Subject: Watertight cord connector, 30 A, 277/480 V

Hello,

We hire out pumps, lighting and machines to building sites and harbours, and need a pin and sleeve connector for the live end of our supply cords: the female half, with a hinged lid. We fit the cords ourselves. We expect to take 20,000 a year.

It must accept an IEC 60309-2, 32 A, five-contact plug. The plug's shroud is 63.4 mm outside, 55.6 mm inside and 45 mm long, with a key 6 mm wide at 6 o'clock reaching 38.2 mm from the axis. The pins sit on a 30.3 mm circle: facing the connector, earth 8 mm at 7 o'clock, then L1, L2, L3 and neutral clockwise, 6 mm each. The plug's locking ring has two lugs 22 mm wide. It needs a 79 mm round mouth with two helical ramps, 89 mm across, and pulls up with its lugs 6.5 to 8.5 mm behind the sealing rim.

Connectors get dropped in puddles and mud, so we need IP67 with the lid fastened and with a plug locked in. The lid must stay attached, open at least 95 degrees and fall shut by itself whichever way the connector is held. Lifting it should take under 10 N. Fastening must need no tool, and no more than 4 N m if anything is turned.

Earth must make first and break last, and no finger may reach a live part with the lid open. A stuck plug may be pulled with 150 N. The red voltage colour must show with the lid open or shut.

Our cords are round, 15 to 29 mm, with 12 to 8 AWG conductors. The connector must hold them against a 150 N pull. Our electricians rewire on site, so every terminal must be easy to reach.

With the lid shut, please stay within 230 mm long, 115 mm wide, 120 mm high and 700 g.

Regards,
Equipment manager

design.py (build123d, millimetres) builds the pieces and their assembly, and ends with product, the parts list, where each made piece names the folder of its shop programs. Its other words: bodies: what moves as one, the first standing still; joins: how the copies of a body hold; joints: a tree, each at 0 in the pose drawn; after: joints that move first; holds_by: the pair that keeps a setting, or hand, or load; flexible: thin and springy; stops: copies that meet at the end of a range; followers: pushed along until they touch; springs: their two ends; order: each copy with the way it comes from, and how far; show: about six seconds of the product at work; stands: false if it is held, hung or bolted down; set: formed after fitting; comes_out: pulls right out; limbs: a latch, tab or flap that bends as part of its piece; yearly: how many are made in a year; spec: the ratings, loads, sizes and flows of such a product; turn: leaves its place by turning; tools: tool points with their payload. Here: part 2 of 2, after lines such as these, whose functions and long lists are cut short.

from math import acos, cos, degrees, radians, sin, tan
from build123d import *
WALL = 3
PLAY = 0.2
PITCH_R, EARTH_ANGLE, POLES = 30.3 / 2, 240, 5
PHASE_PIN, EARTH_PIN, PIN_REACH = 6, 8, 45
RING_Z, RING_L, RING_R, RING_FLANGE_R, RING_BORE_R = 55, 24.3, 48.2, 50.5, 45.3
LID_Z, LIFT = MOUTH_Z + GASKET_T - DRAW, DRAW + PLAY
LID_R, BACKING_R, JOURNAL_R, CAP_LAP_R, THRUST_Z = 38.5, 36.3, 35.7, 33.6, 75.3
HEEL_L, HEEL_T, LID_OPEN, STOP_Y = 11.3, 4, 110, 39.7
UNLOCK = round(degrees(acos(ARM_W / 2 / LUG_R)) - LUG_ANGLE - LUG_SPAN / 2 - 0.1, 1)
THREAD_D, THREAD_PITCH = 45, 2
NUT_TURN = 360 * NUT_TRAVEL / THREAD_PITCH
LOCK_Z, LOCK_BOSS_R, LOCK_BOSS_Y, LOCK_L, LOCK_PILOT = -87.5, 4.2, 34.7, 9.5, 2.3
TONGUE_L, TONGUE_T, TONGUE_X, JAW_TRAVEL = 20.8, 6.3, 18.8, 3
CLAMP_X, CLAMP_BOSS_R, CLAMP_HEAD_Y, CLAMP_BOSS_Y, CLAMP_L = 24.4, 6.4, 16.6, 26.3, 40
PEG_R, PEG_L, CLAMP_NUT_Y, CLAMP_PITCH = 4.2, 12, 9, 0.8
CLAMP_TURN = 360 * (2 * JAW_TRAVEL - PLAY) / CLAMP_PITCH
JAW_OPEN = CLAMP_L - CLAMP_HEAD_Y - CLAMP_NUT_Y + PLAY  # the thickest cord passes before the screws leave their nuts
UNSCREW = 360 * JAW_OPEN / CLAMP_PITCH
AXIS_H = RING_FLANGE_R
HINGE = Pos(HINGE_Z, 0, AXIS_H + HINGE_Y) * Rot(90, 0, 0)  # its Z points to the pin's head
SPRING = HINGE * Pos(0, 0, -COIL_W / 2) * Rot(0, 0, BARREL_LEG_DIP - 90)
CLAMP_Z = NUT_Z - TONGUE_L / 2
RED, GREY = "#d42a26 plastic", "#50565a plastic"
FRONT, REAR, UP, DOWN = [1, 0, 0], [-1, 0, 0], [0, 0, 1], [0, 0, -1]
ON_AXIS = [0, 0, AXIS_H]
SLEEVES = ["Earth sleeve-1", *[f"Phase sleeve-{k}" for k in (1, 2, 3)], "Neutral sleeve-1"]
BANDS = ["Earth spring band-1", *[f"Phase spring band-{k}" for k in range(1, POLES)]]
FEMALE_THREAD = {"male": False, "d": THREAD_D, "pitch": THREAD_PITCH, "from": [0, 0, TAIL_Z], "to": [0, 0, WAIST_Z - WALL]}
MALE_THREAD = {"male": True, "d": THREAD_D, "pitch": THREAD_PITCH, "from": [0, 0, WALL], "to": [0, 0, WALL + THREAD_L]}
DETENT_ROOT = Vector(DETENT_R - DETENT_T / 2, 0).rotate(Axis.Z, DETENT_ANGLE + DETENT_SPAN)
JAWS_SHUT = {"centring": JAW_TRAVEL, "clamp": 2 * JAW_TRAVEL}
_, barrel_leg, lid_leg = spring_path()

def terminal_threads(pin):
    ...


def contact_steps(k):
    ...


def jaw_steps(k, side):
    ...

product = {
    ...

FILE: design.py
    "pieces": {
        "Front housing": {"folder": "front_housing", "material": "PA6 V0", "finish": RED},
        "Mouth collar": {"folder": "collar", "material": "PA6 V0", "finish": GREY, "set": True},
        "Rear housing": {"folder": "rear_housing", "material": "PA6 V0", "finish": GREY, "threads": [FEMALE_THREAD]},
        "Contact carrier": {"folder": "carrier", "material": "PA6-GF30 V0", "finish": RED},
        "Terminal cover": {"folder": "cover", "material": "PA6-GF30 V0", "finish": "#9a9ea1 plastic"},
        "Earth sleeve": {"folder": "earth_sleeve", "material": "brass C360", "finish": "nickel", "threads": terminal_threads(EARTH_PIN)},
        "Phase sleeve": {"folder": "phase_sleeve", "material": "brass C360", "finish": "nickel", "threads": terminal_threads(PHASE_PIN)},
        "Neutral sleeve": {"folder": "neutral_sleeve", "material": "brass C360", "finish": "nickel", "threads": terminal_threads(PHASE_PIN)},
        "Earth spring band": {"folder": "earth_band", "material": "spring steel", "finish": "zinc steel", "flexible": True},
        "Phase spring band": {"folder": "phase_band", "material": "spring steel", "finish": "zinc steel", "flexible": True},
        "Lid": {"folder": "lid", "material": "PA6-GF30 V0", "finish": GREY},
        "Lid cap": {"folder": "cap", "material": "PA6-GF30 V0", "finish": RED, "set": True},
        "Bayonet ring": {"folder": "ring", "material": "PA6 V0", "finish": GREY},
        "Lid gasket": {"folder": "gasket", "material": "rubber CR", "finish": "black rubber"},
        "Hinge pin": {"folder": "hinge_pin", "material": "stainless steel 304", "finish": "stainless steel", "set": True},
        "Lid spring": {"folder": "spring", "material": "stainless spring steel 301", "finish": "stainless steel"},
        "Grommet": {"folder": "grommet", "material": "rubber CR", "finish": "black rubber"},
        "Large grommet bush": {"folder": "large_bush", "material": "rubber CR", "finish": "black rubber"},
        "Small grommet bush": {"folder": "small_bush", "material": "rubber CR", "finish": "black rubber"},
        "Support washer": {"folder": "washer", "material": "stainless steel 304", "finish": "stainless steel"},
        "Cord grip nut": {"folder": "grip_nut", "material": "PA6 V0", "finish": GREY, "threads": [MALE_THREAD]},
        "Clamp jaw": {"folder": "jaw", "material": "PA6-GF30 V0", "finish": GREY},
        "Joint O-ring": {"bought": "ORING 48x2", "material": "rubber EPDM"},
        "Housing screw": {"bought": "TAPPING 3.9x32", "finish": "stainless steel"},
        "Cover screw": {"bought": "TAPPING 4.2x16", "finish": "stainless steel"},
        "Lock screw": {"bought": "TAPPING 2.9x9.5", "finish": "stainless steel"},
        "Terminal screw": {"bought": "ISO4026 M4x8", "finish": "nickel"},
        "Clamp screw": {"bought": "ISO7045 M5x40", "finish": "stainless steel"},
        "Clamp nut": {"bought": "ISO4032 M5", "finish": "stainless steel"},
    },
    # the washer rides on the nut's nose, but does not turn with it
    "bodies": {"housing": ["Front housing-1"], "lid": ["Lid-1", "Lid gasket-1", "Lid cap-1"], "ring": ["Bayonet ring-1"],
               "grip nut": ["Cord grip nut-1", "Support washer-1"], "lock screw": ["Lock screw-1"], "upper jaw": ["Clamp jaw-1", "Clamp nut-1"],
               "lower jaw": ["Clamp jaw-2", "Clamp nut-2"], "near screw": ["Clamp screw-1"], "far screw": ["Clamp screw-2"]},
    "joins": [["Mouth collar-1", "Front housing-1", "weld"], ["Lid cap-1", "Lid-1", "weld"], ["Lid gasket-1", "Lid-1", "glue"],
              ["Hinge pin-1", "Front housing-1", "stake"], *[[f"Clamp nut-{k}", f"Clamp jaw-{k}", "press"] for k in (1, 2)],
              ["Large grommet bush-1", "Grommet-1", "press"], ["Small grommet bush-1", "Large grommet bush-1", "press"],
              *[[band, sleeve, "snap"] for band, sleeve in zip(BANDS, SLEEVES)]],
    "joints": [
        # unlocked, the lid lifts off the collar along the oval eyes, and then swings about the pin
        {"name": "lid", "type": "turn-slide", "on": "housing", "moves": "lid", "at": list(HINGE.position - Vector(LIFT, 0, 0)), "axis": FRONT, "about": [0, -1, 0],
         "range": {"slide": [0, LIFT], "turn": [0, LID_OPEN]}, "after": {"ring": UNLOCK, "lid.slide": LIFT}},
        # the ring is turned until it is tight; the bent gasket then presses the lugs on ramps of 3 degrees, which lock themselves
        {"name": "ring", "type": "hinge", "on": "lid", "moves": "ring", "at": ON_AXIS, "axis": FRONT, "range": [0, UNLOCK],
         "holds_by": ["Bayonet ring-1", "Mouth collar-1"]},
        {"name": "grip nut", "type": "screw", "on": "housing", "moves": "grip nut", "at": ON_AXIS, "axis": FRONT, "pitch": THREAD_PITCH, "range": [-2160, NUT_TURN],
         "after": {"lock screw": 720}, "comes_out": True, "holds_by": ["Lock screw-1", "Rear housing-1"]},
        {"name": "lock screw", "type": "screw", "on": "grip nut", "moves": "lock screw", "at": [LOCK_Z, 0, AXIS_H], "axis": UP, "pitch": 1.305, "range": [0, 2880], "comes_out": True},
        # with no cord between them the jaws lie loose; on a cord the two screws, turn about, draw them evenly together
        {"name": "centring", "type": "slide", "on": "grip nut", "moves": "lower jaw", "at": [CLAMP_Z, 0, AXIS_H], "axis": UP, "range": [-JAW_TRAVEL, JAW_TRAVEL], "holds_by": "posed"},
        {"name": "clamp", "type": "slide", "on": "lower jaw", "moves": "upper jaw", "at": [CLAMP_Z, 0, AXIS_H], "axis": DOWN, "range": [-JAW_OPEN, 2 * JAW_TRAVEL],
         "after": {"centring": JAW_TRAVEL, "near screw": -UNSCREW, "far screw": -UNSCREW}, "holds_by": "posed"},
        {"name": "near screw", "type": "screw", "on": "lower jaw", "moves": "near screw", "at": [CLAMP_Z, -CLAMP_X, AXIS_H], "axis": DOWN, "pitch": CLAMP_PITCH,
         "range": [-UNSCREW, CLAMP_TURN], "after": JAWS_SHUT, "comes_out": True},
        {"name": "far screw", "type": "screw", "on": "upper jaw", "moves": "far screw", "at": [CLAMP_Z, CLAMP_X, AXIS_H], "axis": UP, "pitch": CLAMP_PITCH,
         "range": [-UNSCREW, CLAMP_TURN], "after": JAWS_SHUT, "comes_out": True},
    ],
    "limbs": [{"name": "detent", "of": "Lid-1", "box": [[LID_R + 0.2, -9, -0.5], [RING_BORE_R, DETENT_ROOT.Y - 1, WALL + 0.5]],
               "at": [LID_Z + WALL / 2, DETENT_ROOT.X, AXIS_H + DETENT_ROOT.Y], "axis": REAR, "range": [0, 4]}],
    "followers": [{"joint": "detent", "between": ["detent", "Bayonet ring-1"], "toward": -1}],
    "stops": [{"joint": "lid.turn", "at": LID_OPEN, "between": ["Lid-1", "Front housing-1"]},
              {"joint": "lid.slide", "at": LIFT, "between": ["Lid-1", "Hinge pin-1"]},
              {"joint": "ring", "at": 0, "between": ["Bayonet ring-1", "Mouth collar-1"]},
              {"joint": "ring", "at": UNLOCK, "between": ["Bayonet ring-1", "Lid-1"]},
              {"joint": "grip nut", "at": NUT_TURN, "between": ["Cord grip nut-1", "Rear housing-1"]},
              {"joint": "centring", "at": -JAW_TRAVEL, "between": ["Clamp jaw-1", "Cord grip nut-1"]},
              {"joint": "centring", "at": JAW_TRAVEL, "between": ["Clamp jaw-2", "Cord grip nut-1"]}],
    "springs": [{"copy": "Lid spring-1", "from": ["housing", list((SPRING * barrel_leg) @ 0)], "to": ["lid", list((SPRING * lid_leg) @ 1)]}],
    "order": [
        {"put": ["Front housing-1"]},
        {"put": ["Mouth collar-1"], "from": FRONT, "travel": 15},
        {"put": ["Contact carrier-1"], "from": FRONT, "travel": 60},
        *[step for k in range(POLES) for step in contact_steps(k)],
        {"put": ["Terminal cover-1"], "from": REAR, "travel": 45},
        {"put": ["Cover screw-1"], "from": REAR, "travel": 50},
        # the cap is welded with the bare lid in the welder's nest; the lid goes on with its ring unlocked
        {"group": "lid", "steps": [{"put": ["Lid-1"]}, {"put": ["Bayonet ring-1"], "turn": {"at": ON_AXIS, "axis": FRONT, "angle": UNLOCK - 0.1}, "from": FRONT, "travel": 25},
                                   {"put": ["Lid cap-1"], "from": FRONT, "travel": 15}, {"put": ["Lid gasket-1"], "from": REAR, "travel": 45}]},
        {"put": ["@lid"], "from": FRONT, "travel": 45},
        {"put": ["Lid spring-1"], "from": UP, "travel": 25},
        {"put": ["Hinge pin-1"], "from": [0, -1, 0], "travel": 40},
        {"put": ["Joint O-ring-1"], "from": REAR, "travel": 25},
        {"put": ["Rear housing-1"], "from": REAR, "travel": 25},
        {"put": ["Housing screw-1", "Housing screw-2"], "from": REAR, "travel": 35},
        {"put": ["Grommet-1"], "from": REAR, "travel": 35},
        {"put": ["Large grommet bush-1"], "from": REAR, "travel": 35},
        {"put": ["Small grommet bush-1"], "from": REAR, "travel": 35},
        {"put": ["Support washer-1"], "from": REAR, "travel": 20},
        {"put": ["Cord grip nut-1"], "from": REAR, "travel": 20},
        {"put": ["Lock screw-1"], "from": UP, "travel": 12},
        *[step for k, side in ((1, UP), (2, DOWN)) for step in jaw_steps(k, side)],
        {"put": ["Clamp screw-1"], "from": UP, "travel": 40},
        {"put": ["Clamp screw-2"], "from": DOWN, "travel": 40},
    ],
    "show": [{"move": {"ring": UNLOCK}, "seconds": 0.7}, {"move": {"lid.slide": LIFT}, "seconds": 0.2}, {"move": {"lid.turn": LID_OPEN}, "seconds": 1.6},
             {"move": {"lid.turn": 0}, "seconds": 1.2}, {"move": {"lid.slide": 0}, "seconds": 0.2}, {"move": {"ring": 0}, "seconds": 0.7},
             {"move": {"centring": JAW_TRAVEL, "clamp": 2 * JAW_TRAVEL - PLAY, "near screw": CLAMP_TURN, "far screw": CLAMP_TURN}, "seconds": 1.5}],
    "stands": False,
    # a mated pair is locked and freed by the plug's own ring, on the collar's ramps
    "spec": {"mates": [["Mouth collar-1", "CEE 32 5 socket"]], "swap": {"pull": REAR, "grip": "Rear housing-1", "live": False, "tools": False},
             "volts": 480, "amps": 30, "hz": 60, "ka": 10, "watts_lost": 3, "ip": 67, "size": [203, 101, 105], "grams": 630,
             "loads": [{"joint": "lid.turn", "newtons": 50}, {"joint": "ring", "newton_metres": 4},
                       {"on": "Clamp jaw-1", "newtons": 150, "way": REAR}, {"on": "Contact carrier-1", "newtons": 150, "way": REAR}]},
}
